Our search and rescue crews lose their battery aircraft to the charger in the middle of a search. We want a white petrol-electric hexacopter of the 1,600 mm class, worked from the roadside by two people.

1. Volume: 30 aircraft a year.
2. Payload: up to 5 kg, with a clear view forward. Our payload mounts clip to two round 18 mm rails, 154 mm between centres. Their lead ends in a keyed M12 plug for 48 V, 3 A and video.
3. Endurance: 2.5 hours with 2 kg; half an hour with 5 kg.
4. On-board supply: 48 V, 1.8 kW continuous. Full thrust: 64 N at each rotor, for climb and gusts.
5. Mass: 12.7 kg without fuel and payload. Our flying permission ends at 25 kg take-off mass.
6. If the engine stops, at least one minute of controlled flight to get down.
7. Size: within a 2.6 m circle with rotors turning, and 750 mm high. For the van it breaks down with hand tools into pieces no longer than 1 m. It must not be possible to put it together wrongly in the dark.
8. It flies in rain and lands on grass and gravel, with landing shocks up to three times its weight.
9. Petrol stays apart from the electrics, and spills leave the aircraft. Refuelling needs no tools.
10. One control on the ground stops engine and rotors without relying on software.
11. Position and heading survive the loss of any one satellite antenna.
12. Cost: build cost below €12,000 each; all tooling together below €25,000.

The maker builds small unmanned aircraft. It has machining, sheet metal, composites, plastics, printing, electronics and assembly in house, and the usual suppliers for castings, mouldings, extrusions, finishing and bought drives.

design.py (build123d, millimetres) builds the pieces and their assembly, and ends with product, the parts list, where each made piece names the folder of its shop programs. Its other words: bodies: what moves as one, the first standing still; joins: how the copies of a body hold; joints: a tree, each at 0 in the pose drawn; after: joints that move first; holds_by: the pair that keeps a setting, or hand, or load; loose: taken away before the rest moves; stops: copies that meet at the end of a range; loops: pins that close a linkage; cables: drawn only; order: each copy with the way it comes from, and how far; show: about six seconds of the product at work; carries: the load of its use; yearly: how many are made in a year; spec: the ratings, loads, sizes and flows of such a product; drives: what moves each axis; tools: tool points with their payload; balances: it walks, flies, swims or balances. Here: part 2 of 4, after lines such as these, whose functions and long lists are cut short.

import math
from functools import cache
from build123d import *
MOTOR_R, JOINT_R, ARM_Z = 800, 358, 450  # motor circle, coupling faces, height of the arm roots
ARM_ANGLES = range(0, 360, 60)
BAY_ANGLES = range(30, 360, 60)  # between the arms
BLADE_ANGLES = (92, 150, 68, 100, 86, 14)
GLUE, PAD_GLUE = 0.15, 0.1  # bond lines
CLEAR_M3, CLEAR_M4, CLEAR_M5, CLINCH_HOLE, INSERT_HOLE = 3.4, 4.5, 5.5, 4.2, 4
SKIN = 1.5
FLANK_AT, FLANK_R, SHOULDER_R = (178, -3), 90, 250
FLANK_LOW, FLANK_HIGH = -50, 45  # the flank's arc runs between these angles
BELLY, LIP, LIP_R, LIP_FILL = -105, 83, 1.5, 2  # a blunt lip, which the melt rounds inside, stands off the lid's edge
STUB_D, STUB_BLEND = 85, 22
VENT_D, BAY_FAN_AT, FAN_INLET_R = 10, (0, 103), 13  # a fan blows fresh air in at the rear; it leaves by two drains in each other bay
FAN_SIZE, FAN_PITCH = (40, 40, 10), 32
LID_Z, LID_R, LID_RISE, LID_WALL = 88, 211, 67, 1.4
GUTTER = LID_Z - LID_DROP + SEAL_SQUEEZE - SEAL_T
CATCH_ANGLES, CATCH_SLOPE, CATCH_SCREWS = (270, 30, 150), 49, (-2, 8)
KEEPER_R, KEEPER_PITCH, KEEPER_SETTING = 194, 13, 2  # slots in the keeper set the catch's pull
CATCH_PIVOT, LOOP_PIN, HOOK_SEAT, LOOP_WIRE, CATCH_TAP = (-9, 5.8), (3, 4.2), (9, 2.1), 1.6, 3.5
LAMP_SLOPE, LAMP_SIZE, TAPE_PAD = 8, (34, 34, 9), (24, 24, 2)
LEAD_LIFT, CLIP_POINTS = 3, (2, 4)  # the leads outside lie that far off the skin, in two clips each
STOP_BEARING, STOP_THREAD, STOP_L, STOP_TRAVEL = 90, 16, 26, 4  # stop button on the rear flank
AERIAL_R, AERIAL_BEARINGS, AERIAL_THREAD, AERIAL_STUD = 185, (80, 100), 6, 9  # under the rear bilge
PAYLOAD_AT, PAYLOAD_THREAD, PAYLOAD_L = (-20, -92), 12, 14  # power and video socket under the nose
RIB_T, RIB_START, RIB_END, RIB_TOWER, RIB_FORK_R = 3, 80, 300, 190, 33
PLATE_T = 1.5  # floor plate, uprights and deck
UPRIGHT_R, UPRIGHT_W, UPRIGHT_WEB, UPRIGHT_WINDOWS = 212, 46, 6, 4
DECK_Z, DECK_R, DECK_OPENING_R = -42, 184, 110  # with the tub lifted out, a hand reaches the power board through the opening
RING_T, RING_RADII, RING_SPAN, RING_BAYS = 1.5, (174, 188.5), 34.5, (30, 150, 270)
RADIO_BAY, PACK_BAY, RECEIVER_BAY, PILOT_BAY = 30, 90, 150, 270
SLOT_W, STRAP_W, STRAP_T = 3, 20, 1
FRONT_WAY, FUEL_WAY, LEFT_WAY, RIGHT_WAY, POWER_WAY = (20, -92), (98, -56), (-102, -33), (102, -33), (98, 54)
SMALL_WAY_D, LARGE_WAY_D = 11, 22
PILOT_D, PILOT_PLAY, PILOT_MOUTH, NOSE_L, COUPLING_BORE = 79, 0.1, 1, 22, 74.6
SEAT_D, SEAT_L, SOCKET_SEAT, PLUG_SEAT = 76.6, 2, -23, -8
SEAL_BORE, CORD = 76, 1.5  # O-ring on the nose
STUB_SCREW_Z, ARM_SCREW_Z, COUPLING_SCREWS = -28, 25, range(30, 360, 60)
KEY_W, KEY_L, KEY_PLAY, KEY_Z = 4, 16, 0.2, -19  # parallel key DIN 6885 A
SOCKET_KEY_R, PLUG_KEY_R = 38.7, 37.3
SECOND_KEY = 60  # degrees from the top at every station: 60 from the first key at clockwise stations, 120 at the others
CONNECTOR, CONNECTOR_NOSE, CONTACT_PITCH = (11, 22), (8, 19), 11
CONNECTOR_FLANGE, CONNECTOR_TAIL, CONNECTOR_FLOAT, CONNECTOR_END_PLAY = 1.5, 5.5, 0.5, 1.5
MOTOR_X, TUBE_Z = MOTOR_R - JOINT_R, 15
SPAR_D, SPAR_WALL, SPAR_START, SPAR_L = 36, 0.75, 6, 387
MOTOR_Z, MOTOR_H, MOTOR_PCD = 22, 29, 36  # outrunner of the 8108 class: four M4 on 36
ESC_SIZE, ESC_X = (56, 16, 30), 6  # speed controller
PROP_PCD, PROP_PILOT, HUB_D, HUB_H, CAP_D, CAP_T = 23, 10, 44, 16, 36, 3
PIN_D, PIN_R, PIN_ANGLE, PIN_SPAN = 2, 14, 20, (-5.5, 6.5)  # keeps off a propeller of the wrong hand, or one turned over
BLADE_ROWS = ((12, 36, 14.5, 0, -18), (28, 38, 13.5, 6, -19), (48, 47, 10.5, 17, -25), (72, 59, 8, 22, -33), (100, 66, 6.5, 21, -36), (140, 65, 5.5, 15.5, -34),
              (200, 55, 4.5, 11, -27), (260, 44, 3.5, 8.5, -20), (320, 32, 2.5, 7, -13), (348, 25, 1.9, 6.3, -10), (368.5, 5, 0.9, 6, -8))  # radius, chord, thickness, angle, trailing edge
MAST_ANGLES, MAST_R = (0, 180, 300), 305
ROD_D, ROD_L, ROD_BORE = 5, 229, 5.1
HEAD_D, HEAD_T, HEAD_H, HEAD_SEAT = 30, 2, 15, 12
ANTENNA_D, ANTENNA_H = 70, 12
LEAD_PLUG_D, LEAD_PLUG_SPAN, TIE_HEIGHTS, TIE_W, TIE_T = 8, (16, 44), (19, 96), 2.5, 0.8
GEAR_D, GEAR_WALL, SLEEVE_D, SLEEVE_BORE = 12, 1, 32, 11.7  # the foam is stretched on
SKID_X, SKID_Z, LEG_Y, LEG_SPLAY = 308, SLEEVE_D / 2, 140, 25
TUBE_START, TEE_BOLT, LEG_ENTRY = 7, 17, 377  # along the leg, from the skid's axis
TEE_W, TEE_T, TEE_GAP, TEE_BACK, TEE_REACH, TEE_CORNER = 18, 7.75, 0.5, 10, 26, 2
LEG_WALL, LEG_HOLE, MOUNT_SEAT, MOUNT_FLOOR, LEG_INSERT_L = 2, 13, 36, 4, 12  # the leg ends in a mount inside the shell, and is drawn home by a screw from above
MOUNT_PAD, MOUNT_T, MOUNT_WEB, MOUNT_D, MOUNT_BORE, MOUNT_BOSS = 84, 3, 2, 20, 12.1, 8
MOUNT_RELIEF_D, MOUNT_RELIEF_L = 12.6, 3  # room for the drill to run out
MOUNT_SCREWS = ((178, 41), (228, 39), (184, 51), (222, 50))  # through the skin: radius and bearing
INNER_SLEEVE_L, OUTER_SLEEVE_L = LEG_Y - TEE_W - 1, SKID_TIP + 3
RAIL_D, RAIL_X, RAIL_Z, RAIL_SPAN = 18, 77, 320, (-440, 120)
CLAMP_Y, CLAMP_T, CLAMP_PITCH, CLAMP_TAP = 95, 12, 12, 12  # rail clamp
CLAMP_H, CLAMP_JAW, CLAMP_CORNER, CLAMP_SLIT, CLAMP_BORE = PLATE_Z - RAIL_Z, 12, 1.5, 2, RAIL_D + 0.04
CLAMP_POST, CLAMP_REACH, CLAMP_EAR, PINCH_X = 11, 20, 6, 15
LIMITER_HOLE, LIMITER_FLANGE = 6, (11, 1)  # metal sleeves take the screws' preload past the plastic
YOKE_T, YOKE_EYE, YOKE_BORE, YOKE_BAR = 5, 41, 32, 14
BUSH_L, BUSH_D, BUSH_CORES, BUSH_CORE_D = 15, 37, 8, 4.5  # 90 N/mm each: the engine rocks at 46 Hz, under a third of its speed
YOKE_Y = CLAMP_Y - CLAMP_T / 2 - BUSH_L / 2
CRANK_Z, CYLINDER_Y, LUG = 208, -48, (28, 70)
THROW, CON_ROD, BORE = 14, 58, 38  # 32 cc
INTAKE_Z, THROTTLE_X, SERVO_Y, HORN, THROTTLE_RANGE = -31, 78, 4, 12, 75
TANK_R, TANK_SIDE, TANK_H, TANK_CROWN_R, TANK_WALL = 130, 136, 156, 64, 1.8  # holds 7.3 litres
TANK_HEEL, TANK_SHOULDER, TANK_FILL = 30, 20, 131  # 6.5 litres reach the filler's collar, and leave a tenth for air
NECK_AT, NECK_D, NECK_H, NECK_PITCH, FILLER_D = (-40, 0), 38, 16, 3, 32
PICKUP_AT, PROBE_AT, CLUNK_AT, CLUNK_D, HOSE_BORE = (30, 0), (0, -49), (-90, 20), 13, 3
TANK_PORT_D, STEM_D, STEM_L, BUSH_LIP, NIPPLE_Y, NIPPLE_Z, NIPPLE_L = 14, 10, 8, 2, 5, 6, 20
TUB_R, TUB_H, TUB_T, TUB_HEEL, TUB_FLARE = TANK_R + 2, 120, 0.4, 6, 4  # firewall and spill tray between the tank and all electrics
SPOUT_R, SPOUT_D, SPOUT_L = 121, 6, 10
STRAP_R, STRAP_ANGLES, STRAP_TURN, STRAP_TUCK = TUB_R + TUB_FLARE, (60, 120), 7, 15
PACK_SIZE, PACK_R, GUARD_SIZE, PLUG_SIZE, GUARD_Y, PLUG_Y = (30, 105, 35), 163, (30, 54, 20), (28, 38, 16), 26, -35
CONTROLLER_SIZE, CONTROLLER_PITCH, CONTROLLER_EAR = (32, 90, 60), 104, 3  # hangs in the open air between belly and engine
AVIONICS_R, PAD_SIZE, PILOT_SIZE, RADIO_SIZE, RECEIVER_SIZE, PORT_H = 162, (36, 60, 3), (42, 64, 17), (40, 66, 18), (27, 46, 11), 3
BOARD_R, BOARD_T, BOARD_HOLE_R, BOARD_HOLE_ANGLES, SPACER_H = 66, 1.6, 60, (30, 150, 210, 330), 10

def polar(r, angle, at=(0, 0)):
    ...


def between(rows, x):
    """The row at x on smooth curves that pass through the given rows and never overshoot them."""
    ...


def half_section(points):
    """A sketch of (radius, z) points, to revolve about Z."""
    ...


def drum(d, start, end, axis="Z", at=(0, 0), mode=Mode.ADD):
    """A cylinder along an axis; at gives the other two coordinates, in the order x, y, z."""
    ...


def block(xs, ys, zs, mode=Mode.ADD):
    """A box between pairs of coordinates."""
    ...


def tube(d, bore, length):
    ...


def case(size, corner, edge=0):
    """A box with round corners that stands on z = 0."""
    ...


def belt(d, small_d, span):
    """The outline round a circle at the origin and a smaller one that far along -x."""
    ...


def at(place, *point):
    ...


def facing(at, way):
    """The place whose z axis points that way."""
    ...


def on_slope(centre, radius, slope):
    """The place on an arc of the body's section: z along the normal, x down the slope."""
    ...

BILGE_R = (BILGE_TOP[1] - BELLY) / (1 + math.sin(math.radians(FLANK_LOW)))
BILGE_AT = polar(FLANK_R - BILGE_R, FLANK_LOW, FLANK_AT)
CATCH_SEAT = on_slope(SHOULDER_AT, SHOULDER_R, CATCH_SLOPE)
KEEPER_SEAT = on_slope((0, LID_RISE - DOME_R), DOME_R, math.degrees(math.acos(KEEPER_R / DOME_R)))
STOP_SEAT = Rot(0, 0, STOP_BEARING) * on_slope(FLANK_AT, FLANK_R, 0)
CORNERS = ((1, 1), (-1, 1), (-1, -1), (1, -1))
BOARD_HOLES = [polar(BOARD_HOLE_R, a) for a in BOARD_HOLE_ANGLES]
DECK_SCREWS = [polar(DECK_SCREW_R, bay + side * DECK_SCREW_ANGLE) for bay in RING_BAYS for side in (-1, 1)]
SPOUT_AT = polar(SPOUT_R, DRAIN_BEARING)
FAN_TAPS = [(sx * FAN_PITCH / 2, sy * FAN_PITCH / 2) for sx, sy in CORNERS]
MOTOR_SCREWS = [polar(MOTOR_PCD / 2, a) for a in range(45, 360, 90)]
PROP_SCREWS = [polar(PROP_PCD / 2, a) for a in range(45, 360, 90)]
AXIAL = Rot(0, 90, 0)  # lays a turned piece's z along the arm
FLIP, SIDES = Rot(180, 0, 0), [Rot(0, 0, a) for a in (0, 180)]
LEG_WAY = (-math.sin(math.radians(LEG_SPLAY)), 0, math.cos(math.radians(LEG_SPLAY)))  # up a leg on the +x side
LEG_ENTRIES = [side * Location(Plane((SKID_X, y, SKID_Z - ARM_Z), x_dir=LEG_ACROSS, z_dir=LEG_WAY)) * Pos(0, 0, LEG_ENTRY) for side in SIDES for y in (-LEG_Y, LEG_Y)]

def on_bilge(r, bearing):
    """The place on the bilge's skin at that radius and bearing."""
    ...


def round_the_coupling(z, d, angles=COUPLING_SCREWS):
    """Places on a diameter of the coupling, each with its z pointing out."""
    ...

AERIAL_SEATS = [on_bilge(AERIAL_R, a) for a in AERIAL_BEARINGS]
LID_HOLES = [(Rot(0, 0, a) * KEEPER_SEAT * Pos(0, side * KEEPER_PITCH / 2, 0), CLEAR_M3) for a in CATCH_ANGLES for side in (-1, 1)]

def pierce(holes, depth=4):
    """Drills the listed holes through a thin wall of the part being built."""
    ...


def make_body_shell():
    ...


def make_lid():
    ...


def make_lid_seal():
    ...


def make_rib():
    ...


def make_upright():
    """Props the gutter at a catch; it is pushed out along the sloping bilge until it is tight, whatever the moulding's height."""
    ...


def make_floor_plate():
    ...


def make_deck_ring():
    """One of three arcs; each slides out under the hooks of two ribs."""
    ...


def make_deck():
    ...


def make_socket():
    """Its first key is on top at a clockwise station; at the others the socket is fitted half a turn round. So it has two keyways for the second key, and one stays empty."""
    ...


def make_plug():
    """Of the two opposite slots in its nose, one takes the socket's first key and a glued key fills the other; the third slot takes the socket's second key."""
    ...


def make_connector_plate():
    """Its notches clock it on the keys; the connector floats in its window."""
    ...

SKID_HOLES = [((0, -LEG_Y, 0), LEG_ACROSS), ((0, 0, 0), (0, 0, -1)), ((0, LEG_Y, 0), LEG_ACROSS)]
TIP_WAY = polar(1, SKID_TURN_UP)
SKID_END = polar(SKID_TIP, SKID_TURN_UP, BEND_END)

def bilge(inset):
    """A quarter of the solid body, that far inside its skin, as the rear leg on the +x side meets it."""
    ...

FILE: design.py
@cache
def make_right_leg_mount():
    """A socket on a pad that follows the shell; z runs up the leg from where it enters."""
    top, upright_edge = MOUNT_SEAT + MOUNT_FLOOR, LEG_ENTRIES[1].inverse() * Rot(0, 0, BAY_ANGLES[0]) * Pos(0, UPRIGHT_W / 2 + 1, 0) * Rot(-90, 0, 0)
    bosses = [LEG_ENTRIES[1].inverse() * on_bilge(*place) * FLIP for place in MOUNT_SCREWS]
    with BuildPart() as mount:
        drum(MOUNT_PAD, -MOUNT_PAD / 2, top)
        add(bilge(SKIN + PAD_GLUE + MOUNT_T), mode=Mode.SUBTRACT)
        drum(MOUNT_D, -MOUNT_D, top)
        with Locations(*bosses):
            drum(MOUNT_BOSS, 0, SKIN + MOUNT_BOSS)
        for turn in (45, 135):  # webs
            with BuildSketch(Plane.XZ.rotated((0, 0, turn))):
                with Locations((0, MOUNT_SEAT)):
                    Trapezoid(MOUNT_PAD + 8, MOUNT_SEAT + 10, 50, align=(Align.CENTER, Align.MAX))
            extrude(amount=MOUNT_WEB / 2, both=True)
        drum(MOUNT_PAD, -MOUNT_PAD / 2, top, mode=Mode.INTERSECT)
        add(bilge(SKIN + PAD_GLUE), mode=Mode.INTERSECT)
        split(bisect_by=Plane(upright_edge), keep=Keep.TOP)
        drum(MOUNT_BORE, -MOUNT_D, MOUNT_SEAT, mode=Mode.SUBTRACT)
        drum(MOUNT_RELIEF_D, MOUNT_SEAT - MOUNT_RELIEF_L, MOUNT_SEAT, mode=Mode.SUBTRACT)
        drum(CLEAR_M4, MOUNT_SEAT, top, mode=Mode.SUBTRACT)
        with Locations(*bosses):
            drum(INSERT_HOLE, 0, SKIN + MOUNT_BOSS, mode=Mode.SUBTRACT)
    return mount.part


def make_left_leg_mount():
    with BuildPart() as mount:
        add(make_right_leg_mount())
        mirror(about=Plane.XZ, mode=Mode.REPLACE)
    return mount.part


def clamp_outline():
    with BuildSketch() as outline:
        with Locations((-CLAMP_JAW, -CLAMP_JAW)):
            RectangleRounded(CLAMP_JAW + CLAMP_REACH, CLAMP_JAW + CLAMP_H, CLAMP_CORNER, align=Align.MIN)
    return outline.sketch


def make_rail_clamp():
    """Drawn flat about the rail's axis. Two screws from inside the body hang it up; a third, in its ear, draws the slit shut."""
    with BuildPart() as clamp:
        with BuildSketch():
            add(clamp_outline())
            Circle(CLAMP_BORE / 2, mode=Mode.SUBTRACT)
            Rectangle(CLAMP_REACH, CLAMP_SLIT, align=(Align.MIN, Align.CENTER), mode=Mode.SUBTRACT)
            with Locations((CLAMP_POST, CLAMP_EAR)):
                Rectangle(CLAMP_REACH, CLAMP_H, align=Align.MIN, mode=Mode.SUBTRACT)
        extrude(amount=CLAMP_T / 2, both=True)
        for side in (-1, 1):
            drum(4, CLAMP_H - CLAMP_TAP, CLAMP_H, "Y", (side * CLAMP_PITCH / 2, 0), Mode.SUBTRACT)
        drum(CLEAR_M4, 0, CLAMP_EAR, "Y", (PINCH_X, 0), Mode.SUBTRACT)
        drum(4, -CLAMP_JAW, 0, "Y", (PINCH_X, 0), Mode.SUBTRACT)
    return clamp.part


def make_engine_yoke():
    """Drawn flat about the crank's axis."""
    eye = (RAIL_X, RAIL_Z - CRANK_Z)
    with BuildPart() as yoke:
        with BuildSketch():
            SlotCenterPoint((0, LUG[1]), LUG, YOKE_BAR + 2)
            for side in (-1, 1):
                lug, top = (side * LUG[0], LUG[1]), (side * eye[0], eye[1])
                SlotCenterPoint(((lug[0] + top[0]) / 2, (lug[1] + top[1]) / 2), top, YOKE_BAR)
                with Locations(top):
                    Circle(YOKE_EYE / 2)
                    Circle(YOKE_BORE / 2, mode=Mode.SUBTRACT)
            with Locations(LUG, (-LUG[0], LUG[1])):
                Circle(CLEAR_M5 / 2, mode=Mode.SUBTRACT)
        extrude(amount=YOKE_T / 2, both=True)
    return yoke.part


# ================================================================ tank, pads and board
def tank_body(inset=0):
    """A round tank with a conical top and a flat crown, under which the air gathers at the vent."""
    with BuildSketch() as section:
        Polygon((-TANK_CROWN_R, 0), (TANK_R, 0), (TANK_R, TANK_SIDE), (TANK_CROWN_R, TANK_H), (-TANK_CROWN_R, TANK_H), align=None)
        for corner, radius in (((TANK_R, 0), TANK_HEEL), ((TANK_R, TANK_SIDE), TANK_SHOULDER), ((TANK_CROWN_R, TANK_H), TANK_SHOULDER)):
            fillet(section.vertices().sort_by_distance(corner)[0], radius)
        if inset:
            offset(amount=-inset)
        Rectangle(2 * TANK_R, 3 * TANK_H, align=(Align.MIN, Align.CENTER), mode=Mode.INTERSECT)
    with BuildPart() as tank:
        revolve(Plane.XZ * section.sketch, Axis.Z)
    return tank.part


TANK_HOLES = [(Pos(*NECK_AT, TANK_H), FILLER_D), (Pos(*PICKUP_AT, TANK_H), TANK_PORT_D), (Pos(*PROBE_AT, TANK_H), TANK_PORT_D)]


def make_tank():
    with BuildPart() as tank:
        add(tank_body())
        add(tank_body(TANK_WALL), mode=Mode.SUBTRACT)
        pierce(TANK_HOLES)
    return tank.part


def make_tank_tub():
    """Its flared rim gathers what is spilt at the filler or weeps from the fittings, and its spout leads that overboard."""
    outer, flare = TUB_R + TUB_T, TUB_R + TUB_FLARE
    with BuildPart() as tub:
        with BuildSketch(Plane.XZ) as section:
            Polygon((0, 0), (outer, 0), (outer, TUB_H - TUB_T), (flare + 0.1, TUB_H - TUB_T), (flare + 0.1, TUB_H), (TUB_R, TUB_H), (TUB_R, TUB_T), (0, TUB_T), align=None)
            for corner, radius in (((TUB_R, TUB_T), TUB_HEEL), ((outer, 0), TUB_HEEL + TUB_T), ((TUB_R, TUB_H), TUB_FLARE), ((outer, TUB_H - TUB_T), TUB_FLARE - TUB_T)):
                fillet(section.vertices().sort_by_distance(corner)[0], radius)
            Rectangle(flare, 2 * TUB_H, align=(Align.MIN, Align.CENTER), mode=Mode.INTERSECT)
        revolve(axis=Axis.Z)
        drum(SPOUT_D, 0, TUB_T, at=SPOUT_AT, mode=Mode.SUBTRACT)
    return tub.part


def make_damping_pad():
    return case(PAD_SIZE, 3)


def make_tape_pad():
    return case(TAPE_PAD, 3)


def make_inner_sleeve():
    return tube(SLEEVE_D, SLEEVE_BORE, INNER_SLEEVE_L)


def make_outer_sleeve():
    return tube(SLEEVE_D, SLEEVE_BORE, OUTER_SLEEVE_L)


def make_power_board():
    with BuildPart() as board:
        with BuildSketch():
            Circle(BOARD_R)
            with Locations(*BOARD_HOLES):
                Circle(1.6, mode=Mode.SUBTRACT)
        extrude(amount=BOARD_T)
    return board.part


# ================================================================ bought: rotor drive
def make_motor_stator():
    """Base, bearing hub and 36 laminated teeth; the base stands on z = 0."""
    with BuildPart() as stator:
        revolve(half_section([(10.5, 0), (22, 0), (22, 6), (13, 6), (13, 22), (10.5, 22), (10.5, 17), (9.5, 17), (9.5, 7), (10.5, 7)]), Axis.Z)
        with BuildSketch(Plane.XY.offset(9)):
            Circle(31)
            Circle(27, mode=Mode.SUBTRACT)
            with PolarLocations(20, 6):
                Rectangle(16, 3)
            with PolarLocations(35, 36):
                Rectangle(10, 2.4)
        extrude(amount=8)
        for at in MOTOR_SCREWS:
            drum(4, 0, 6, at=at, mode=Mode.SUBTRACT)
    return stator.part


def make_motor_winding():
    with BuildPart() as winding:
        with BuildSketch(Plane.XY.offset(17)):
            with PolarLocations(35, 36):
                Rectangle(7.5, 4.6)
            Circle(32)
            Circle(30, mode=Mode.SUBTRACT)
        extrude(amount=4)
    return winding.part


def make_motor_bearing():
    return tube(21, 12, 5)


def make_motor_bell():
    with BuildPart() as bell:
        revolve(half_section([(0, 0.5), (7, 0.5), (7, 1.9), (5.98, 1.9), (5.98, 22.1), (7, 22.1), (7, 22.6), (17, 22.6), (17, 26), (42, 22.5), (42, 5), (43.5, 5), (43.5, 25),
                              (18, MOTOR_H), (PROP_PILOT / 2 - 0.02, MOTOR_H), (PROP_PILOT / 2 - 0.02, MOTOR_H + 4), (0, MOTOR_H + 4)]), Axis.Z)
        with BuildSketch(Plane.XY.offset(22)):
            Circle(41)
            Circle(20, mode=Mode.SUBTRACT)
            with PolarLocations(30, 10):
                Rectangle(26, 3.5, mode=Mode.SUBTRACT)
        extrude(amount=8, mode=Mode.SUBTRACT)
        for at in PROP_SCREWS:
            drum(3, 22, MOTOR_H, at=at, mode=Mode.SUBTRACT)
        for angle in (-PIN_ANGLE, PIN_ANGLE):  # drilled in house for either hand's pin
            drum(PIN_D, MOTOR_H + PIN_SPAN[0], MOTOR_H, at=polar(PIN_R, angle), mode=Mode.SUBTRACT)
    return bell.part


def make_motor_magnets():
    with BuildPart() as magnets:
        with BuildSketch(Plane.XY.offset(8)):
            Circle(42)
            Circle(41.7, mode=Mode.SUBTRACT)
            with PolarLocations(41.05, 42):
                Rectangle(1.5, 5)
        extrude(amount=10)
    return magnets.part


def make_speed_controller():
    with BuildPart() as controller:
        add(case(ESC_SIZE, 2))
        with Locations((0, -ESC_SIZE[1] / 2, ESC_SIZE[2] / 2)), GridLocations(4, 0, 12, 1):
            Box(2.4, 6, ESC_SIZE[2], mode=Mode.SUBTRACT)  # cooling fins
    return controller.part


@cache
def make_propeller_ccw():
    rows = [(*row, 0.5 * min(row[0] / 70, 1)) for row in BLADE_ROWS]
    with BuildPart() as blade:
        for k in range(30):
            r = rows[0][0] + (rows[-1][0] - rows[0][0]) * (0.4 * k / 29 + 0.3 * (1 - math.cos(math.pi * k / 29)))
            chord, thick, angle, trailing, nose = between(rows, r)
            outline = [(chord / 2 * math.cos(t), thick / 2 * math.sin(t) * (1 + nose * math.cos(t)) + nose * 0.05 * chord * math.sin(t) ** 2) for t in (i * math.pi / 7 for i in range(14))]
            with BuildSketch(Plane((r, trailing + chord / 2, HUB_H / 2), x_dir=(0, *polar(1, angle)), z_dir=(1, 0, 0))):
                with BuildLine():
                    Spline(outline, periodic=True)
                make_face()
        loft()
    with BuildPart() as propeller:
        drum(HUB_D, 0, HUB_H)
        fillet(propeller.edges().filter_by(GeomType.CIRCLE), 0.6)
        with PolarLocations(0, 2):
            add(blade.part)
        drum(PROP_PILOT, 0, HUB_H, mode=Mode.SUBTRACT)
        for at in PROP_SCREWS:
            drum(3.2, 0, HUB_H, at=at, mode=Mode.SUBTRACT)
        drum(PIN_D + 0.4, 0, PIN_SPAN[1] + 0.5, at=polar(PIN_R, PIN_ANGLE), mode=Mode.SUBTRACT)  # a blind hole for the motor's pin, drilled in house
    return propeller.part


def make_propeller_pin():
    with BuildPart() as pin:
        drum(PIN_D, *PIN_SPAN)
    return pin.part


def make_propeller_cw():
    with BuildPart() as propeller:
        add(make_propeller_ccw())
        mirror(about=Plane.XZ, mode=Mode.REPLACE)
    return propeller.part


CONNECTOR_TOP = PLUG_SEAT - SEAT_L - SOCKET_SEAT - CONNECTOR_FLANGE - CONNECTOR_END_PLAY  # the halves stop short of each other, so the metal faces close first


def connector_half(nose):
    """Flange on z = 0; its tail snaps into the plate below it by two barbs."""
    barb = CONNECTOR[1] / 2 + CONNECTOR_FLOAT + 0.8
    with BuildPart() as half:
        for size, height in (((CONNECTOR[0] + 6, CONNECTOR[1] + 8), CONNECTOR_FLANGE), (CONNECTOR, -CONNECTOR_TAIL), (nose, CONNECTOR_TOP)):
            with BuildSketch():
                RectangleRounded(*size, 2)
            extrude(amount=height)
        with BuildSketch(Plane.YZ):
            Polygon((-barb, -SEAT_L - 0.1), (-CONNECTOR[1] / 2, -CONNECTOR_TAIL), (CONNECTOR[1] / 2, -CONNECTOR_TAIL), (barb, -SEAT_L - 0.1), align=None)
        extrude(amount=2, both=True)
    return half.part


def make_body_connector():
    with BuildPart() as connector:
        add(connector_half(CONNECTOR_NOSE))
        chamfer(connector.edges().group_by(Axis.Z)[-1], 1)
        for side in (-1, 1):
            drum(4.5, 2 * CONNECTOR_FLANGE, CONNECTOR_TOP, at=(0, side * CONTACT_PITCH / 2), mode=Mode.SUBTRACT)
    return connector.part


def make_arm_connector():
    with BuildPart() as connector:
        add(connector_half(CONNECTOR))
        with BuildSketch(Plane.XY.offset(CONNECTOR_FLANGE)):
            RectangleRounded(*(size + 0.2 for size in CONNECTOR_NOSE), 2)
        extrude(amount=CONNECTOR_TOP, mode=Mode.SUBTRACT)
        chamfer(connector.faces().sort_by(Axis.Z)[-1].inner_wires()[0].edges(), 0.8)
        for side in (-1, 1):
            drum(4.5, CONNECTOR_FLANGE, CONNECTOR_TOP - 2, at=(0, side * CONTACT_PITCH / 2))
    return connector.part


def make_key():
    with BuildPart() as key:
        with BuildSketch(Plane.ZY):
            SlotOverall(KEY_L, KEY_W)
        extrude(amount=KEY_W / 2, both=True)
    return key.part


# ================================================================ bought: generator set, about the crank's axis
def fan_outline(inset=0):
    with BuildSketch(Plane.XZ) as outline:
        Circle(61 - inset)
        Polygon((-52 + inset, -30), (-36 + inset, inset - 84), (36 - inset, inset - 84), (52 - inset, -30), align=None)
        fillet(outline.vertices().group_by(Axis.Y)[0], 8 - inset)
    return outline.sketch


def lugs(start, end):
    """Two tapped mounting lugs on the part being built."""
    for side in (-1, 1):
        block((side * LUG[0] - 7, side * LUG[0] + 7), (start, end), (54 if start < 0 else 42, LUG[1]))
        drum(14, start, end, "Y", (side * LUG[0], LUG[1]))
        drum(5, start, end, "Y", (side * LUG[0], LUG[1]), Mode.SUBTRACT)


LUG_Y = YOKE_Y - YOKE_T / 2


def make_crankcase():
    with BuildPart() as crankcase:
        extrude(Pos(0, -76, 0) * fan_outline(), 24, dir=(0, -1, 0))
        lugs(-LUG_Y, 10 - LUG_Y)
        extrude(Pos(0, -79, 0) * fan_outline(2.5), 21, dir=(0, -1, 0), mode=Mode.SUBTRACT)
        block((-28, 28), (-80, -75), (-78, -46), Mode.SUBTRACT)  # cooling air to the cylinder
        for d, start, end in ((70, -66, -30), (42, -77, -12), (100, -12, -6), (26, -6, 52)):
            drum(d, start, end, "Y")
        block((-26, 26), (-72, -24), (-38, -15))
        for d, start, end in ((56, -62, -34), (28, -70, -26), (13, -80, 52)):
            drum(d, start, end, "Y", mode=Mode.SUBTRACT)
        drum(BORE, -38, -15, at=(0, CYLINDER_Y), mode=Mode.SUBTRACT)
    return crankcase.part


def make_fan_cover():
    with BuildPart() as cover:
        extrude(Pos(0, -100, 0) * fan_outline(), 4, dir=(0, -1, 0))
        chamfer(cover.faces().sort_by(Axis.Y)[0].edges(), 2)
        drum(40, -110, -104, "Y")
        drum(30, -110, -100, "Y", mode=Mode.SUBTRACT)  # for the starter
        with BuildSketch(Plane.XZ.offset(100)):
            for r in range(26, 55, 7):
                with PolarLocations(r, round(0.85 * r)):
                    RegularPolygon(2.9, 4)
        extrude(amount=4, mode=Mode.SUBTRACT)
    return cover.part


def make_cylinder():
    with BuildPart() as cylinder:
        drum(46, -96, -38, at=(0, CYLINDER_Y))
        block((-26, 26), (-72, -24), (-42, -38))
        with BuildSketch(*[Plane((0, CYLINDER_Y, z)) for z in range(-96, -60, 6)]):
            RectangleRounded(70, 52, 10)
        extrude(amount=2)
        drum(22, -42, 42, "X", (CYLINDER_Y, -53))
        drum(14, -112, -96, at=(0, CYLINDER_Y))  # spark plug, M10 x 1
        drum(BORE, -90, -38, at=(0, CYLINDER_Y), mode=Mode.SUBTRACT)
        drum(15, -42, 42, "X", (CYLINDER_Y, -53), Mode.SUBTRACT)
    return cylinder.part


def make_engine_shroud():
    with BuildPart() as shroud:
        block((-41, 41), (-76, -14), (-102, -38))
        fillet(shroud.edges().filter_by(Axis.Y).group_by(Axis.Z)[0], 12)
        block((-37, 37), (-76, -16), (-97, -38), Mode.SUBTRACT)
        block((-14, 14), (-14, 10), (-88, -60))  # ignition coil
        for side in (-1, 1):
            block((side * 19, side * 33), (-17, -13), (-92, -50), Mode.SUBTRACT)
        drum(22, -42, 42, "X", (CYLINDER_Y, -53), Mode.SUBTRACT)
        drum(20, -103, -96, at=(0, CYLINDER_Y), mode=Mode.SUBTRACT)
    return shroud.part


def make_plug_cap():
    with BuildPart() as cap:
        drum(19, -126, -100, at=(0, CYLINDER_Y))
        fillet(cap.edges().sort_by(Axis.Z)[0], 4)
        drum(11, CYLINDER_Y, CYLINDER_Y + 22, "Y", (0, -116))
        drum(14, -112, -100, at=(0, CYLINDER_Y), mode=Mode.SUBTRACT)
    return cap.part


def make_exhaust():
    with BuildPart() as exhaust:
        with BuildSketch(Plane((-104, CYLINDER_Y, -53), z_dir=(-1, 0, 0))):
            Circle(9)
        revolve(axis=Axis((-104, CYLINDER_Y, -18), (0, 1, 0)), revolution_arc=180)
        drum(18, -104, -42, "X", (CYLINDER_Y, -53))
        drum(18, -104, -85, "X", (CYLINDER_Y, 17))
        drum(44, -68, 58, "Y", (-80, 17))
        drum(14, 58, 110, "Y", (-88, 10))
        drum(11, 62, 110, "Y", (-88, 10), Mode.SUBTRACT)
        drum(30, -45, -42, "X", (CYLINDER_Y, -53))
    return exhaust.part


def make_carburettor():
    with BuildPart() as carburettor:
        block((42, 58), (-62, -34), (-66, -20))
        block((58, 96), (-65, -31), (-48, -14))
        block((63, 68), (-31, 36), (-44, -18))  # servo bracket
        with BuildSketch(Plane((64, -59, -14))):  # fuel nipple, with the union nut that locks the hose on it
            RegularPolygon(4.5, 6, major_radius=False)
        extrude(amount=8)
        with Locations((THROTTLE_X, CYLINDER_Y, -48)):
            Sphere(8, arc_size2=0)  # primer bulb
        drum(HOSE_BORE, INTAKE_Z, -6, at=(64, -59), mode=Mode.SUBTRACT)
        drum(1.5, -59, CYLINDER_Y, "Y", (64, INTAKE_Z + 1), Mode.SUBTRACT)  # jet
        drum(16, 46, 96, "X", (CYLINDER_Y, INTAKE_Z), Mode.SUBTRACT)
        drum(13, -53, INTAKE_Z, at=(50, CYLINDER_Y), mode=Mode.SUBTRACT)  # down to the cylinder's port
        drum(15, 42, 56, "X", (CYLINDER_Y, -53), Mode.SUBTRACT)
        drum(5.1, -46, -14, at=(THROTTLE_X, CYLINDER_Y), mode=Mode.SUBTRACT)
    return carburettor.part


def make_filter_base():
    with BuildPart() as base:
        revolve(half_section([(8, 0), (22, 0), (24, 8), (36, 10), (36, 18), (8, 18)]), Axis.Z)
    return base.part


def make_air_filter():
    return case((76, 76, 70), 37.9, 7)


def make_crankshaft():
    """With the fan flywheel in front and the generator's magnet drum behind; drawn at top dead centre."""
    with BuildPart() as crank:
        for d, start, end in ((11.96, -97, -61), (11.96, -35, 62), (52, -61.9, -53.5), (52, -42.5, -34.1), (104, -86, -81), (28, -98, -81), (90, 14, 60)):
            drum(d, start, end, "Y")
        drum(12, -54, -42, "Y", (0, -THROW))
        with BuildSketch(Plane.XZ.offset(86)):
            with PolarLocations(38, 12):
                Rectangle(26, 2)
        extrude(amount=11)
        with BuildSketch(Plane.XZ.offset(98)):
            RegularPolygon(8, 6)
        extrude(amount=8)
        with BuildSketch(Plane.XZ.offset(-14)):
            Circle(41)
            Circle(5.98, mode=Mode.SUBTRACT)
        extrude(amount=-42, mode=Mode.SUBTRACT)
    return crank.part


def make_crank_bearing():
    return tube(28, 12, 8)


def make_connecting_rod():
    with BuildPart() as rod:
        with BuildSketch(Plane.XZ):
            with Locations((0, -CON_ROD / 2)):
                Rectangle(9, CON_ROD)
            for z, pin in ((0, 12), (-CON_ROD, 10)):
                with Locations((0, z)):
                    Circle(pin / 2 + 4)
                    Circle(pin / 2 + 0.03, mode=Mode.SUBTRACT)
        extrude(amount=5.3, both=True)
    return rod.part


def make_piston():
    with BuildPart() as piston:
        drum(BORE - 0.08, -16, 12)
        drum(BORE - 6, -11, 12, mode=Mode.SUBTRACT)
        drum(10, -17, 17, "Y")
    return piston.part


def make_generator_stator():
    with BuildPart() as stator:
        with BuildSketch(Plane.XZ.offset(-18)):
            Circle(24)
            with PolarLocations(31, 18):
                Rectangle(18, 7)
            Circle(13, mode=Mode.SUBTRACT)
        extrude(amount=-32)
    return stator.part


def make_generator_housing():
    with BuildPart() as housing:
        with BuildSketch(Plane.XZ.offset(6)):
            Circle(50)
            with PolarLocations(52, 36):
                Rectangle(6, 2.5)
        extrude(amount=-6 - LUG_Y)
        lugs(LUG_Y - 10, LUG_Y)
        block((44, 60), (42, 66), (10, 24))  # phase terminals
        drum(95, -6, LUG_Y - 3, "Y", mode=Mode.SUBTRACT)
        with BuildSketch(Plane.XZ.offset(-LUG_Y)):
            with PolarLocations(32, 10):
                SlotOverall(20, 8)
        extrude(amount=3, mode=Mode.SUBTRACT)
    return housing.part


def throttle_lever(depth):
    """A lever on z = 0 with its spindle below and its pin above."""
    with BuildPart() as lever:
        with BuildSketch():
            SlotCenterPoint((HORN / 2, 0), (HORN, 0), 7)
        extrude(amount=3)
        drum(5, -depth, 0)
        drum(3, 3, 6, at=(HORN, 0))
        drum(5, 6, 7, at=(HORN, 0))
    return lever.part


def make_throttle_lever():
    """The butterfly stands square across the bore with the lever at idle, and opens all the way from there."""
    with BuildPart() as lever:
        add(throttle_lever(32))
        with Locations(Pos(0, 0, INTAKE_Z + 13.8) * Rot(0, 0, THROTTLE_RANGE / 2)):
            for side in (-1, 1):
                drum(15, side * 1.2, side * 3, "X", mode=Mode.SUBTRACT)  # flats on the spindle
            drum(15.6, -0.4, 0.4, "X")
    return lever.part


def make_servo_horn():
    return throttle_lever(6)


def make_throttle_servo():
    with BuildPart() as servo:
        block((68, 88), (-6, 34), (-46, -14))
        drum(5.1, -20, -14, at=(THROTTLE_X, SERVO_Y), mode=Mode.SUBTRACT)
    return servo.part


def make_throttle_link():
    length = SERVO_Y - CYLINDER_Y
    with BuildPart() as link:
        with BuildSketch():
            SlotCenterPoint((0, -length / 2), (0, 0), 6)
            with Locations((0, 0), (0, -length)):
                Circle(1.55, mode=Mode.SUBTRACT)
        extrude(amount=2.6)
    return link.part


def make_generator_controller():
    width, length, height = CONTROLLER_SIZE
    with BuildPart() as controller:
        add(case(CONTROLLER_SIZE, 3, 1.5))
        with Locations((width / 2, 0, height / 2)), GridLocations(0, 6, 1, 13):
            Box(16, 4, height, mode=Mode.SUBTRACT)  # cooling fins
        with BuildSketch():
            SlotCenterToCenter(CONTROLLER_PITCH, 14, rotation=90)
            with GridLocations(0, CONTROLLER_PITCH, 1, 2):
                Circle(CLEAR_M4 / 2, mode=Mode.SUBTRACT)
        extrude(amount=CONTROLLER_EAR)
        for depth in CONTROLLER_ROWS:
            block((-width / 2 - PORT_H, -width / 2), (4 - length / 2, 8), (depth - 4, depth + 4))
    return controller.part


CONTROLLER_ROWS = (41, 52)  # its two rows of sockets, below the belly


def make_fan():
    # Its impeller is drawn as one with the frame
    with BuildPart() as fan:
        add(case(FAN_SIZE, 3))
        drum(38, 0, FAN_SIZE[2], mode=Mode.SUBTRACT)
        drum(20, 0, 9)
        with PolarLocations(14.5, 4, 45):
            Box(10, 2, 2, align=(Align.CENTER, Align.CENTER, Align.MIN))
        with Locations((0, 0, 5.5)), PolarLocations(14, 7):
            Box(9, 8, 0.8, rotation=(40, 0, 0))
        for at in FAN_TAPS:
            drum(3, 0, FAN_SIZE[2], at=at, mode=Mode.SUBTRACT)
    return fan.part


def grommet(bore, groove, flange, grip, lip):
    """Its groove runs from z = 0 to grip."""
    with BuildPart() as part:
        revolve(half_section([(bore / 2, -lip), (flange / 2, -lip), (flange / 2, 0), (groove / 2, 0), (groove / 2, grip), (flange / 2, grip), (flange / 2, grip + lip), (bore / 2, grip + lip)]), Axis.Z)
    return part.part


def make_engine_bush():
    with BuildPart() as bush:
        add(grommet(RAIL_D - 0.5, YOKE_BORE + 0.4, BUSH_D, YOKE_T, (BUSH_L - YOKE_T) / 2))
        with PolarLocations((RAIL_D + YOKE_BORE) / 4, BUSH_CORES):
            Hole(BUSH_CORE_D / 2)
    return bush.part


def make_small_grommet():
    return grommet(7, SMALL_WAY_D, 15, SKIN, 1.5)


def make_large_grommet():
    return grommet(18, LARGE_WAY_D, 27, SKIN, 1.5)


def make_tank_bush():
    """A top hat with a barb under the tank's wall; the stem squeezes it by 15 per cent."""
    bore, port, top = STEM_D / 2 - 0.35, TANK_PORT_D / 2, TANK_WALL + BUSH_LIP
    with BuildPart() as bush:
        revolve(half_section([(bore, -3), (port - 0.8, -3), (port + 0.7, 0), (port, 0), (port, TANK_WALL), (port + 2.5, TANK_WALL), (port + 2.5, top), (bore, top)]), Axis.Z)
    return bush.part


# ================================================================ bought: catches, fuel parts, avionics, tubes
HOOK_AT = (CATCH_SEAT.inverse() * Pos(0, 0, LID_Z) * KEEPER_SEAT * Pos(HOOK_SEAT[0], 0, HOOK_SEAT[1])).position


def make_catch_base():
    with BuildPart() as base:
        block((-11, 13), (-5, 5), (0, 2.5))
        block((CATCH_PIVOT[0] - 2, CATCH_PIVOT[0] + 2), (-5, 5), (0, CATCH_PIVOT[1]))
        drum(4, -5, 5, "Y", CATCH_PIVOT)
        drum(2.5, -7, 7, "Y", CATCH_PIVOT)
        for x in CATCH_SCREWS:
            drum(6, 0, CATCH_TAP, at=(x, 0))
            drum(3, 0, CATCH_TAP, at=(x, 0), mode=Mode.SUBTRACT)
    return base.part


def make_catch_lever():
    x, z = CATCH_PIVOT
    with BuildPart() as lever:
        with BuildSketch(Plane.XZ):
            Polygon((x, z - 3.2), (13, z - 3.2), (22, 4), (30, 5), (30, 6), (21, 5.6), (13, z + 3.2), (x, z + 3.2), align=None)
            with Locations(CATCH_PIVOT):
                Circle(3.2)
        extrude(amount=6.5, both=True)
        block((x - 4, 12), (-5.1, 5.1), (2.55, z + 2.3), Mode.SUBTRACT)
        block((x - 4, x), (-5.1, 5.1), (z, z + 4), Mode.SUBTRACT)
        drum(2.6, -7, 7, "Y", CATCH_PIVOT, Mode.SUBTRACT)
        drum(LOOP_WIRE + 0.1, -7, 7, "Y", LOOP_PIN, Mode.SUBTRACT)
    return lever.part


def make_catch_loop():
    pin = Vector(LOOP_PIN[0], 0, LOOP_PIN[1])
    plane = Plane((pin + HOOK_AT) / 2, x_dir=pin - HOOK_AT, z_dir=(pin - HOOK_AT).cross(Vector(0, 1, 0)))
    with BuildSketch(plane) as path:
        RectangleRounded((pin - HOOK_AT).length, 18, 1.8)
    with BuildPart() as loop:
        with BuildSketch(Plane(pin, z_dir=(0, 1, 0))):
            Circle(LOOP_WIRE / 2)
        sweep(path=path.sketch.wire())
    return loop.part


def make_keeper():
    x, z = HOOK_SEAT
    with BuildPart() as keeper:
        with BuildSketch():
            SlotOverall(KEEPER_PITCH + 9, 9, rotation=90)
            with Locations((x / 2 + 1, 0)):
                Rectangle(x + 2, 7)
            with GridLocations(0, KEEPER_PITCH, 1, 2):
                SlotCenterToCenter(KEEPER_SETTING, CLEAR_M3, mode=Mode.SUBTRACT)
        extrude(amount=1.2)
        block((x + LOOP_WIRE / 2, x + 2), (-3.5, 3.5), (0, z + 2.2))
        block((x - 0.5, x + 2), (-3.5, 3.5), (z + 1, z + 2.2))
    return keeper.part


def make_filler_neck():
    """Its collar reaches down to the highest level that is allowed."""
    bore, collar = FILLER_D / 2 - 1.5, TANK_FILL - TANK_H
    with BuildPart() as neck:
        revolve(half_section([(bore, collar), (FILLER_D / 2 - 0.1, collar), (FILLER_D / 2 - 0.1, 0), (NECK_D / 2 + 2, 0), (NECK_D / 2 + 2, 2.5), (NECK_D / 2, 2.5),
                              (NECK_D / 2, NECK_H), (NECK_D / 2 - 3, NECK_H), (bore, 2.5)]), Axis.Z)
        drum(2, -FILLER_D, FILLER_D, "X", (0, -2 * TANK_WALL), Mode.SUBTRACT)  # lets the collar breathe with the air space
    return neck.part


def make_fuel_cap():
    with BuildPart() as cap:
        with BuildSketch(Plane.XY.offset(-12)):
            Circle(22)
            with PolarLocations(22, 12):
                Circle(2)
            Circle(NECK_D / 2, mode=Mode.SUBTRACT)
        extrude(amount=12)
        drum(44, 0, 3)
    return cap.part


def make_fuel_pickup():
    """The union on -y draws from the clunk, through a valve that only the carburettor's suction opens; the one on +y vents the crown, through a float valve."""
    with BuildPart() as pickup:
        for d, start, end in ((22, 0, 14), (STEM_D, -STEM_L, 0), (4.5, -2 * STEM_L, -STEM_L)):
            drum(d, start, end)
        with BuildSketch(*[Plane((0, y, NIPPLE_Z), x_dir=(0, 0, 1), z_dir=(1, 0, 0)) for y in (-NIPPLE_Y, NIPPLE_Y)]):
            RegularPolygon(4.5, 6, major_radius=False)
        extrude(amount=NIPPLE_L)
        for y in (-NIPPLE_Y, NIPPLE_Y):
            drum(HOSE_BORE, -1, NIPPLE_L, "X", (y, NIPPLE_Z), Mode.SUBTRACT)
        drum(HOSE_BORE - 0.5, -NIPPLE_Y, 0, "Y", (0, NIPPLE_Z), Mode.SUBTRACT)
        for d, y, bottom in ((HOSE_BORE, 0, -2 * STEM_L), (1.5, NIPPLE_Y - 1.3, -STEM_L)):
            drum(d, bottom, NIPPLE_Z + 1, at=(0, y), mode=Mode.SUBTRACT)
    return pickup.part


def make_fuel_clunk():
    """A porous weight on a soft hose, which follows the fuel as the aircraft tilts."""
    with BuildPart() as clunk:
        Sphere(CLUNK_D / 2)
        drum(HOSE_BORE, 0, CLUNK_D, "X", mode=Mode.SUBTRACT)
    return clunk.part


def make_drain_spout():
    with BuildPart() as spout:
        revolve(half_section([(2, -SPOUT_L), (2.4, -SPOUT_L), (SPOUT_D / 2 - 0.1, 3 - SPOUT_L), (2.4, 3 - SPOUT_L), (2.4, -3), (SPOUT_D / 2 - 0.1, -3), (SPOUT_D / 2 - 0.1, 0),
                              (SPOUT_D - 1, 0), (SPOUT_D - 1, 0.5), (2, 0.5)]), Axis.Z)
    return spout.part


def make_fuel_probe():
    with BuildPart() as probe:
        for d, start, end in ((24, 0, 10), (STEM_D, -STEM_L, 0), (8, 5 - TANK_H - BUSH_LIP, -STEM_L)):
            drum(d, start, end)
    return probe.part


def make_tank_strap():
    """Two straps, sewn where they cross, over tank and tub; their ends are tucked through the deck."""
    crown, fall = TUB_T + TANK_H, (TANK_H - TANK_SIDE) / (TANK_R - TANK_CROWN_R)
    side = [(STRAP_R, -PLATE_T - STRAP_T), (STRAP_R, TUB_H), (TANK_R - STRAP_TURN, TUB_T + TANK_SIDE + fall * STRAP_TURN), (TANK_CROWN_R, crown)]
    with BuildSketch() as load:
        Polygon(*side, *[(-r, z) for r, z in side[::-1]], align=None)
        fillet(load.vertices().filter_by(lambda v: v.Y > TUB_H + 1), TANK_SHOULDER)
    with BuildSketch() as band:
        add(load.sketch)
        offset(amount=STRAP_T)
        with Locations((0, -PLATE_T)):
            Rectangle(2 * (STRAP_R + STRAP_TUCK), STRAP_T, align=(Align.CENTER, Align.MAX))
        add(load.sketch, mode=Mode.SUBTRACT)
        with Locations((0, -PLATE_T - STRAP_T)):
            Rectangle(3 * STRAP_R, 2 * STRAP_T, align=(Align.CENTER, Align.MAX), mode=Mode.SUBTRACT)
    with BuildPart() as straps:
        for a in STRAP_ANGLES:
            extrude(Plane.XZ.rotated((0, 0, a)) * band.sketch, STRAP_W / 2, both=True)
    return straps.part


def make_pack_strap():
    """A closed band round the deck and the packs, which stand on z = 0."""
    width, height = PACK_SIZE[0], 3 * PACK_SIZE[2]
    with BuildPart() as band:
        with BuildSketch(Plane.XZ):
            for grow, mode in ((STRAP_T, Mode.ADD), (0, Mode.SUBTRACT)):
                with BuildSketch(mode=Mode.PRIVATE) as outline:
                    with Locations((0, (height - PLATE_T) / 2)):
                        Rectangle(width + 2 * grow, height + PLATE_T + 2 * grow)
                    fillet(outline.vertices().group_by(Axis.Y)[-1], 2 + grow)
                add(outline.sketch, mode=mode)
        extrude(amount=STRAP_W / 2, both=True)
    return band.part


def make_buffer_pack():
    return case(PACK_SIZE, 3, 2)


def make_battery_guard():
    return case(GUARD_SIZE, 2, 1)


def make_battery_plug():
    return case(PLUG_SIZE, 2, 1)


PILOT_PORTS = [(x, y) for x in (12, 4, -4, -12) for y in (-21, -7, 7, 21)]
RADIO_PORTS, RECEIVER_PORTS = [(0, y) for y in (-24, -14, -4, 22)], [(0, 10), (0, -12)]


def avionics(size, ports):
    """A case with keyed sockets on top."""
    with BuildPart() as unit:
        add(case(size, 3, 1.5))
        with BuildSketch(Plane.XY.offset(size[2])):
            with Locations(*ports):
                Rectangle(5, 8)
        extrude(amount=PORT_H)
    return unit.part


def make_flight_controller():
    return avionics(PILOT_SIZE, PILOT_PORTS)


def make_radio():
    return avionics(RADIO_SIZE, RADIO_PORTS)


def make_receiver():
    return avionics(RECEIVER_SIZE, RECEIVER_PORTS)


def make_aerial():
    """A stub on a bulkhead socket, whose shoulder is z = 0."""
    with BuildPart() as aerial:
        revolve(half_section([(0, -AERIAL_STUD), (AERIAL_THREAD / 2, -AERIAL_STUD), (AERIAL_THREAD / 2, 0), (5, 0), (5, 18), (4, 22), (3, 80), (0, 80)]), Axis.Z)
        fillet(aerial.edges().sort_by(Axis.Z)[-1], 2)
    return aerial.part

def make_stop_switch():
    with BuildPart() as switch:
        for d, start, end in ((22, 0, 4), (STOP_THREAD, -9, 0), (STOP_THREAD - 2, -STOP_L, -9)):
            drum(d, start, end)
        drum(10.2, -STOP_TRAVEL, 4, mode=Mode.SUBTRACT)
    return switch.part


def make_stop_button():
    with BuildPart() as button:
        drum(26, 4 + STOP_TRAVEL, 10 + STOP_TRAVEL)
        fillet(button.edges().sort_by(Axis.Z)[-1], 4)
        drum(10, 0, 4 + STOP_TRAVEL)
    return button.part


def make_payload_socket():
    with BuildPart() as socket:
        for d, start, end in ((16, 0, 3), (13, 3, 11), (PAYLOAD_THREAD, -8, 0), (PAYLOAD_THREAD - 2, -PAYLOAD_L, -8)):
            drum(d, start, end)
        drum(9, 3, 11, mode=Mode.SUBTRACT)
    return socket.part


def make_lead_plug():
    with BuildPart() as plug:
        drum(LEAD_PLUG_D, *LEAD_PLUG_SPAN)
        chamfer(plug.edges().filter_by(GeomType.CIRCLE), 1.5)
    return plug.part


def cable_tie(d, small_d):
    """Round a mast and what lies against its -x side."""
    span = (d + small_d) / 2
    with BuildPart() as tie:
        with BuildSketch():
            add(belt(d + 2 * TIE_T, small_d + 2 * TIE_T, span))
            with Locations((d / 2 + 1.5, 0)):
                Rectangle(3, 4)
            add(belt(d, small_d, span), mode=Mode.SUBTRACT)
        extrude(amount=TIE_W)
    return tie.part


def make_cable_clip():
    with BuildPart() as clip:
        add(case((12, 12, 1), 2))
        block((-2.5, 2.5), (-3, 3), (0, 2 * LEAD_LIFT))
        drum(3.6, -6, 6, "X", (0, LEAD_LIFT), Mode.SUBTRACT)
    return clip.part


def make_antenna():
    with BuildPart() as antenna:
        revolve(half_section([(0, 0), (ANTENNA_D / 2 - 4, 0), (ANTENNA_D / 2, 4), (ANTENNA_D / 2, ANTENNA_H - 3), (12, ANTENNA_H), (0, ANTENNA_H)]), Axis.Z)
        fillet(antenna.edges().filter_by(GeomType.CIRCLE).group_by(SortBy.RADIUS)[-1], 2.5)
    return antenna.part


def make_status_lamp():
    with BuildPart() as lamp:
        add(case(LAMP_SIZE, 6, 2))
        block((-10, 10), (-10, 10), (LAMP_SIZE[2] - 2, LAMP_SIZE[2]), Mode.SUBTRACT)
    return lamp.part


def make_lamp_lens():
    return case((20, 20, 2), 1)


def make_spar():
    return tube(SPAR_D, SPAR_D - 2 * SPAR_WALL, SPAR_L)


def make_rail():
    return tube(RAIL_D, RAIL_D - 2, RAIL_SPAN[1] - RAIL_SPAN[0])


def make_mast_rod():
    with BuildPart() as rod:
        drum(ROD_D, 0, ROD_L)
    return rod.part


def end_plug(d, bore):
    with BuildPart() as plug:
        drum(d, 0, 3)
        fillet(plug.edges().sort_by(Axis.Z)[-1], 1.5)
        drum(bore, -10, 0)
    return plug.part


def make_rail_plug():
    return end_plug(RAIL_D, RAIL_D - 2 + 0.4)


def make_skid_plug():
    return end_plug(GEAR_D + 6, GEAR_D - 2 * GEAR_WALL + 0.4)


# ================================================================ bought: fasteners
def button_screw(d, length):
    """ISO 7380."""
    head, high, key = {3: (5.7, 1.65, 2), 4: (7.6, 2.2, 2.5)}[d]
    with BuildPart() as screw:
        with BuildSketch(Plane.XZ):
            with BuildLine():
                Polyline((0.39 * d, high), (0, high), (0, -length), (0.38 * d, -length), (d / 2, 0.12 * d - length), (d / 2, 0), (head / 2, 0), (head / 2, 0.15 * high))
                RadiusArc((head / 2, 0.15 * high), (0.39 * d, high), -0.55 * head)
            make_face()
        revolve(axis=Axis.Z)
        with BuildSketch(Plane.XY.offset(high)):
            RegularPolygon(key / 2, 6, major_radius=False)
        extrude(amount=-0.6 * high, mode=Mode.SUBTRACT)
    return screw.part


def cap_screw(d, length):
    """ISO 4762."""
    head, key = {3: (5.5, 2.5), 4: (7, 3), 5: (8.5, 4)}[d]
    with BuildPart() as screw:
        revolve(half_section([(0, -length), (0.38 * d, -length), (d / 2, 0.12 * d - length), (d / 2, 0), (head / 2, 0), (head / 2, 0.9 * d), (0.45 * head, d), (0, d)]), Axis.Z)
        with BuildSketch(Plane.XY.offset(d)):
            RegularPolygon(key / 2, 6, major_radius=False)
        extrude(amount=-0.55 * d, mode=Mode.SUBTRACT)
    return screw.part


def set_screw(d, length):
    """ISO 4026."""
    with BuildPart() as screw:
        revolve(half_section([(0, -length), (0.38 * d, -length), (d / 2, 0.12 * d - length), (d / 2, 0), (0, 0)]), Axis.Z)
        with BuildSketch():
            RegularPolygon(d / 4, 6, major_radius=False)
        extrude(amount=-0.4 * length, mode=Mode.SUBTRACT)
    return screw.part


def hexagon(d, flats, height, collar=0):
    """A nut or spacer; the collar holds a lock nut's nylon ring."""
    with BuildPart() as nut:
        with BuildSketch():
            RegularPolygon(flats / 2, 6, major_radius=False)
        extrude(amount=height)
        if collar:
            drum(0.94 * flats, height, height + collar)
        drum(d, 0, height + collar, mode=Mode.SUBTRACT)
    return nut.part


def make_clinch_nut():
    with BuildPart() as nut:
        revolve(half_section([(1.5, -0.9), (CLINCH_HOLE / 2, -0.9), (CLINCH_HOLE / 2, 0), (3.15, 0), (3.15, 1.5), (1.5, 1.5)]), Axis.Z)
    return nut.part


def make_mount_screw():
    """A button screw with a wide captive washer."""
    with BuildPart() as screw:
        add(Pos(0, 0, 0.8) * button_screw(3, 8))
        drum(9, 0, 0.8)
    return screw.part


def make_mount_insert():
    with BuildPart() as insert:
        drum(INSERT_HOLE, -6, 0)
        drum(3, -6, 0, mode=Mode.SUBTRACT)
    return insert.part


def limiter(bore, length, flange_t=LIMITER_FLANGE[1]):
    """A flanged sleeve that hangs from z = 0."""
    with BuildPart() as sleeve:
        drum(LIMITER_FLANGE[0], 0, flange_t)
        drum(LIMITER_HOLE - 0.1, -length, 0)
        drum(bore, -length, flange_t, mode=Mode.SUBTRACT)
    return sleeve.part


def o_ring(bore):
    with BuildPart() as ring:
        Torus((bore + CORD) / 2, CORD / 2)
    return ring.part


# ================================================================ places
HUB = Pos(0, 0, ARM_Z)
LID = Pos(0, 0, ARM_Z + LID_Z)
FLOOR_Z = ARM_Z + BELLY + SKIN
BOARD_Z = FLOOR_Z + PLATE_T + SPACER_H
DECK_TOP = ARM_Z + DECK_Z + PLATE_T
ARMS = [Rot(0, 0, a) * Pos(JOINT_R, 0, ARM_Z) for a in ARM_ANGLES]
COUPLINGS = [arm * AXIAL for arm in ARMS]
SOCKETS = [coupling * SIDES[k % 2] for k, coupling in enumerate(COUPLINGS)]
CODINGS = [socket * SIDES[1] for socket in SOCKETS]  # the arm's own key lies opposite the socket's
SOCKET_KEYS = [place * Pos(-SOCKET_KEY_R, 0, KEY_Z) for place in (*SOCKETS, *(coupling * Rot(0, 0, SECOND_KEY) for coupling in COUPLINGS))]  # first keys, then second
MOTORS = [arm * Pos(MOTOR_X, 0, MOTOR_Z) for arm in ARMS]
ROTORS = [Pos(motor.position) * Rot(0, 0, a) for motor, a in zip(MOTORS, BLADE_ANGLES)]
SEATS = [rotor * Pos(0, 0, MOTOR_H) for rotor in ROTORS]
PINS = [seat * Pos(*polar(PIN_R, PIN_ANGLE if k % 2 else -PIN_ANGLE), 0) for k, seat in enumerate(SEATS)]
MASTS = [Rot(0, 0, a) * Pos(MAST_R, 0, ARM_Z + STUB_D / 2) for a in MAST_ANGLES]
HEAD_Z = ROD_L - STUB_D - HEAD_SEAT
CATCHES = [Rot(0, 0, a) * HUB * CATCH_SEAT for a in CATCH_ANGLES]
KEEPERS = [Rot(0, 0, a) * LID * KEEPER_SEAT for a in CATCH_ANGLES]
LAMP = Rot(0, 0, 270) * HUB * on_slope(FLANK_AT, FLANK_R, LAMP_SLOPE) * Pos(0, 0, 1.3)
SKIDS = [side * Pos(SKID_X, 0, SKID_Z) for side in SIDES]
TEES = [skid * Location(Plane(at, x_dir=LEG_WAY if at[1] else (-1, 0, 0), z_dir=way)) for skid in SKIDS for at, way in SKID_HOLES]
MOUNTS = [HUB * entry for entry in LEG_ENTRIES]
LEGS = [mount * Pos(0, 0, TUBE_START - LEG_ENTRY) for mount in MOUNTS]
INNER_SLEEVES = {end: [facing((x, end * (TEE_W + 1) / 2, SKID_Z), (0, end, 0)) for x in (SKID_X, -SKID_X)] for end in (-1, 1)}
SKID_TIPS = {end: [facing((x, end * SKID_END[0], SKID_Z + SKID_END[1]), (0, end * TIP_WAY[0], TIP_WAY[1])) for x in (SKID_X, -SKID_X)] for end in (-1, 1)}
CLAMPS = [Pos(sx * RAIL_X, sy * CLAMP_Y, RAIL_Z) * Rot(0, 0, 90 - 90 * sx) * Rot(90, 0, 0) for sx, sy in CORNERS]
RAIL_ENDS = [facing((x, y, RAIL_Z), (0, y, 0)) for x in (RAIL_X, -RAIL_X) for y in RAIL_SPAN]
ENGINE = Pos(0, 0, CRANK_Z)
THROTTLE, SERVO = (ENGINE * Pos(THROTTLE_X, y, -13.8) * Rot(0, 0, -THROTTLE_RANGE / 2) for y in (CYLINDER_Y, SERVO_Y))
LINK_PINS = [(lever * Pos(HORN, 0, 3.2)).position for lever in (SERVO, THROTTLE)]
TUB = Pos(0, 0, DECK_TOP)
TANK = TUB * Pos(0, 0, TUB_T)
PICKUP, PROBE = (TANK * Pos(*port, TANK_H + BUSH_LIP) for port in (PICKUP_AT, PROBE_AT))
CLUNK = TANK * Pos(*CLUNK_AT, TANK_WALL + CLUNK_D / 2)
CONTROLLER = Location(Plane((0, 0, ARM_Z + BELLY), x_dir=(0, -1, 0), z_dir=(0, 0, -1)))
PACKS = Rot(0, 0, PACK_BAY) * Pos(PACK_R, 0, DECK_TOP)
PILOT, RADIO, RECEIVER = (Rot(0, 0, bay) * Pos(AVIONICS_R, 0, DECK_TOP + pad[2]) for bay, pad in ((PILOT_BAY, PAD_SIZE), (RADIO_BAY, PAD_SIZE), (RECEIVER_BAY, TAPE_PAD)))
GUARD, BATTERY_PLUG = (PACKS * Pos(0, y, 3 * PACK_SIZE[2] + TAPE_PAD[2]) for y in (GUARD_Y, PLUG_Y))
STOP = HUB * STOP_SEAT * Pos(0, 0, -0.1)
AERIALS = [HUB * seat for seat in AERIAL_SEATS]
PAYLOAD_SOCKET = Pos(*PAYLOAD_AT, ARM_Z + BELLY) * FLIP
BAY_FAN = Pos(*BAY_FAN_AT, FLOOR_Z)
MAST_LEADS = ((-1, RIGHT_WAY), (1, LEFT_WAY), (-1, FRONT_WAY))  # round which side of its stub each goes, and to which grommet


def down_the_belly(start, end, slope):
    """Places on the skin from that slope of the flank down the bilge, drifting from one bearing to another."""
    arcs = [(FLANK_AT, FLANK_R, slope + (FLANK_LOW - slope) * k / 3) for k in range(4)] + [(BILGE_AT, BILGE_R, s) for s in (-58, -66)]
    drift = ((end - start + 180) % 360 - 180) / (len(arcs) - 1)
    return [Rot(0, 0, start + k * drift) * HUB * on_slope(*arc) for k, arc in enumerate(arcs)]


def bearing_of(point):
    return math.degrees(math.atan2(point[1], point[0]))


OUTSIDE_RUNS = [*(down_the_belly(a + side * 14, bearing_of(way), -18) for a, (side, way) in zip(MAST_ANGLES, MAST_LEADS)), down_the_belly(270, 264, -15)]  # antennas and lamp
CLIPS = [run[k] * Rot(0, 0, bearing_of(at(run[k].inverse() * run[k + 1], 0, 0, 0))) for run in OUTSIDE_RUNS for k in CLIP_POINTS]

if __name__ == "__main__":
    m3x5, m3x6, m3x8, m4x8, m4x12 = (button_screw(d, length) for d, length in ((3, 5), (3, 6), (3, 8), (4, 8), (4, 12)))
    m3x22, m3x25, m4x16, m5x14 = (cap_screw(d, length) for d, length in ((3, 22), (3, 25), (4, 16), (5, 14)))
    lock_m3, fan, key = hexagon(3, 5.5, 2.4, 1.6), make_fan(), make_key()
    spacer, inner_sleeve, outer_sleeve = hexagon(3, 5.5, SPACER_H), make_inner_sleeve(), make_outer_sleeve()

    def copies(piece, places):
        return [place * piece for place in places]

    assembly = Compound(children=[
        HUB * make_body_shell(),  # Body shell-1
        Pos(0, 0, ARM_Z + GUTTER) * make_lid_seal(),  # Lid seal-1
        LID * make_lid(),  # Lid-1
        *copies(make_keeper(), KEEPERS),  # Keeper
        *copies(m3x8, [LID * p * Pos(0, 0, 1.2) for p, _ in LID_HOLES]),  # Keeper screw
        *copies(lock_m3, [LID * p * Pos(0, 0, -LID_WALL - 0.07) * FLIP for p, _ in LID_HOLES]),  # Keeper nut
        *copies(make_catch_base(), CATCHES),  # Catch base
        *copies(make_catch_lever(), CATCHES),  # Catch lever
        *copies(make_catch_loop(), CATCHES),  # Catch loop
        *copies(m3x5, [c * Pos(x, 0, -SKIN - 0.2) * FLIP for c in CATCHES for x in CATCH_SCREWS]),  # Catch screw
        *copies(make_rib(), [Rot(0, 0, a) * Pos(0, RIB_T / 2, ARM_Z) * Rot(90, 0, 0) for a in ARM_ANGLES]),  # Rib
        *copies(make_upright(), [Rot(0, 0, a) * Pos(UPRIGHT_R - PLATE_T, 0, ARM_Z) * Location(Plane.YZ) for a in CATCH_ANGLES]),  # Upright
        Pos(0, 0, FLOOR_Z) * make_floor_plate(),  # Floor plate-1
        *copies(make_deck_ring(), [Rot(0, 0, bay) * Pos(0, 0, ARM_Z + DECK_Z - RING_T) for bay in RING_BAYS]),  # Deck ring
        *copies(make_clinch_nut(), [Pos(*p, ARM_Z + DECK_Z - RING_T) * FLIP for p in DECK_SCREWS]),  # Deck nut
        Pos(0, 0, ARM_Z + DECK_Z) * make_deck(),  # Deck-1
        *copies(m3x6, [Pos(*p, DECK_TOP) for p in DECK_SCREWS]),  # Deck screw
        *copies(make_socket(), SOCKETS),  # Socket
        *copies(key, SOCKET_KEYS),  # Socket key
        *copies(m3x5, [c * p for c in COUPLINGS for p in round_the_coupling(STUB_SCREW_Z, STUB_D)]),  # Stub screw
        *copies(make_connector_plate(), [p * Pos(0, 0, z - SEAT_L) for places, z in ((SOCKETS, SOCKET_SEAT), (CODINGS, PLUG_SEAT)) for p in places]),  # Connector plate
        *copies(make_body_connector(), [s * Pos(0, 0, SOCKET_SEAT) for s in SOCKETS]),  # Body connector
        *copies(make_arm_connector(), [s * Pos(0, 0, PLUG_SEAT - SEAT_L) * FLIP for s in SOCKETS]),  # Arm connector
        *copies(make_plug(), COUPLINGS),  # Plug
        *copies(key, [c * Pos(-PLUG_KEY_R, 0, KEY_L / 2 - NOSE_L) for c in CODINGS]),  # Coding key
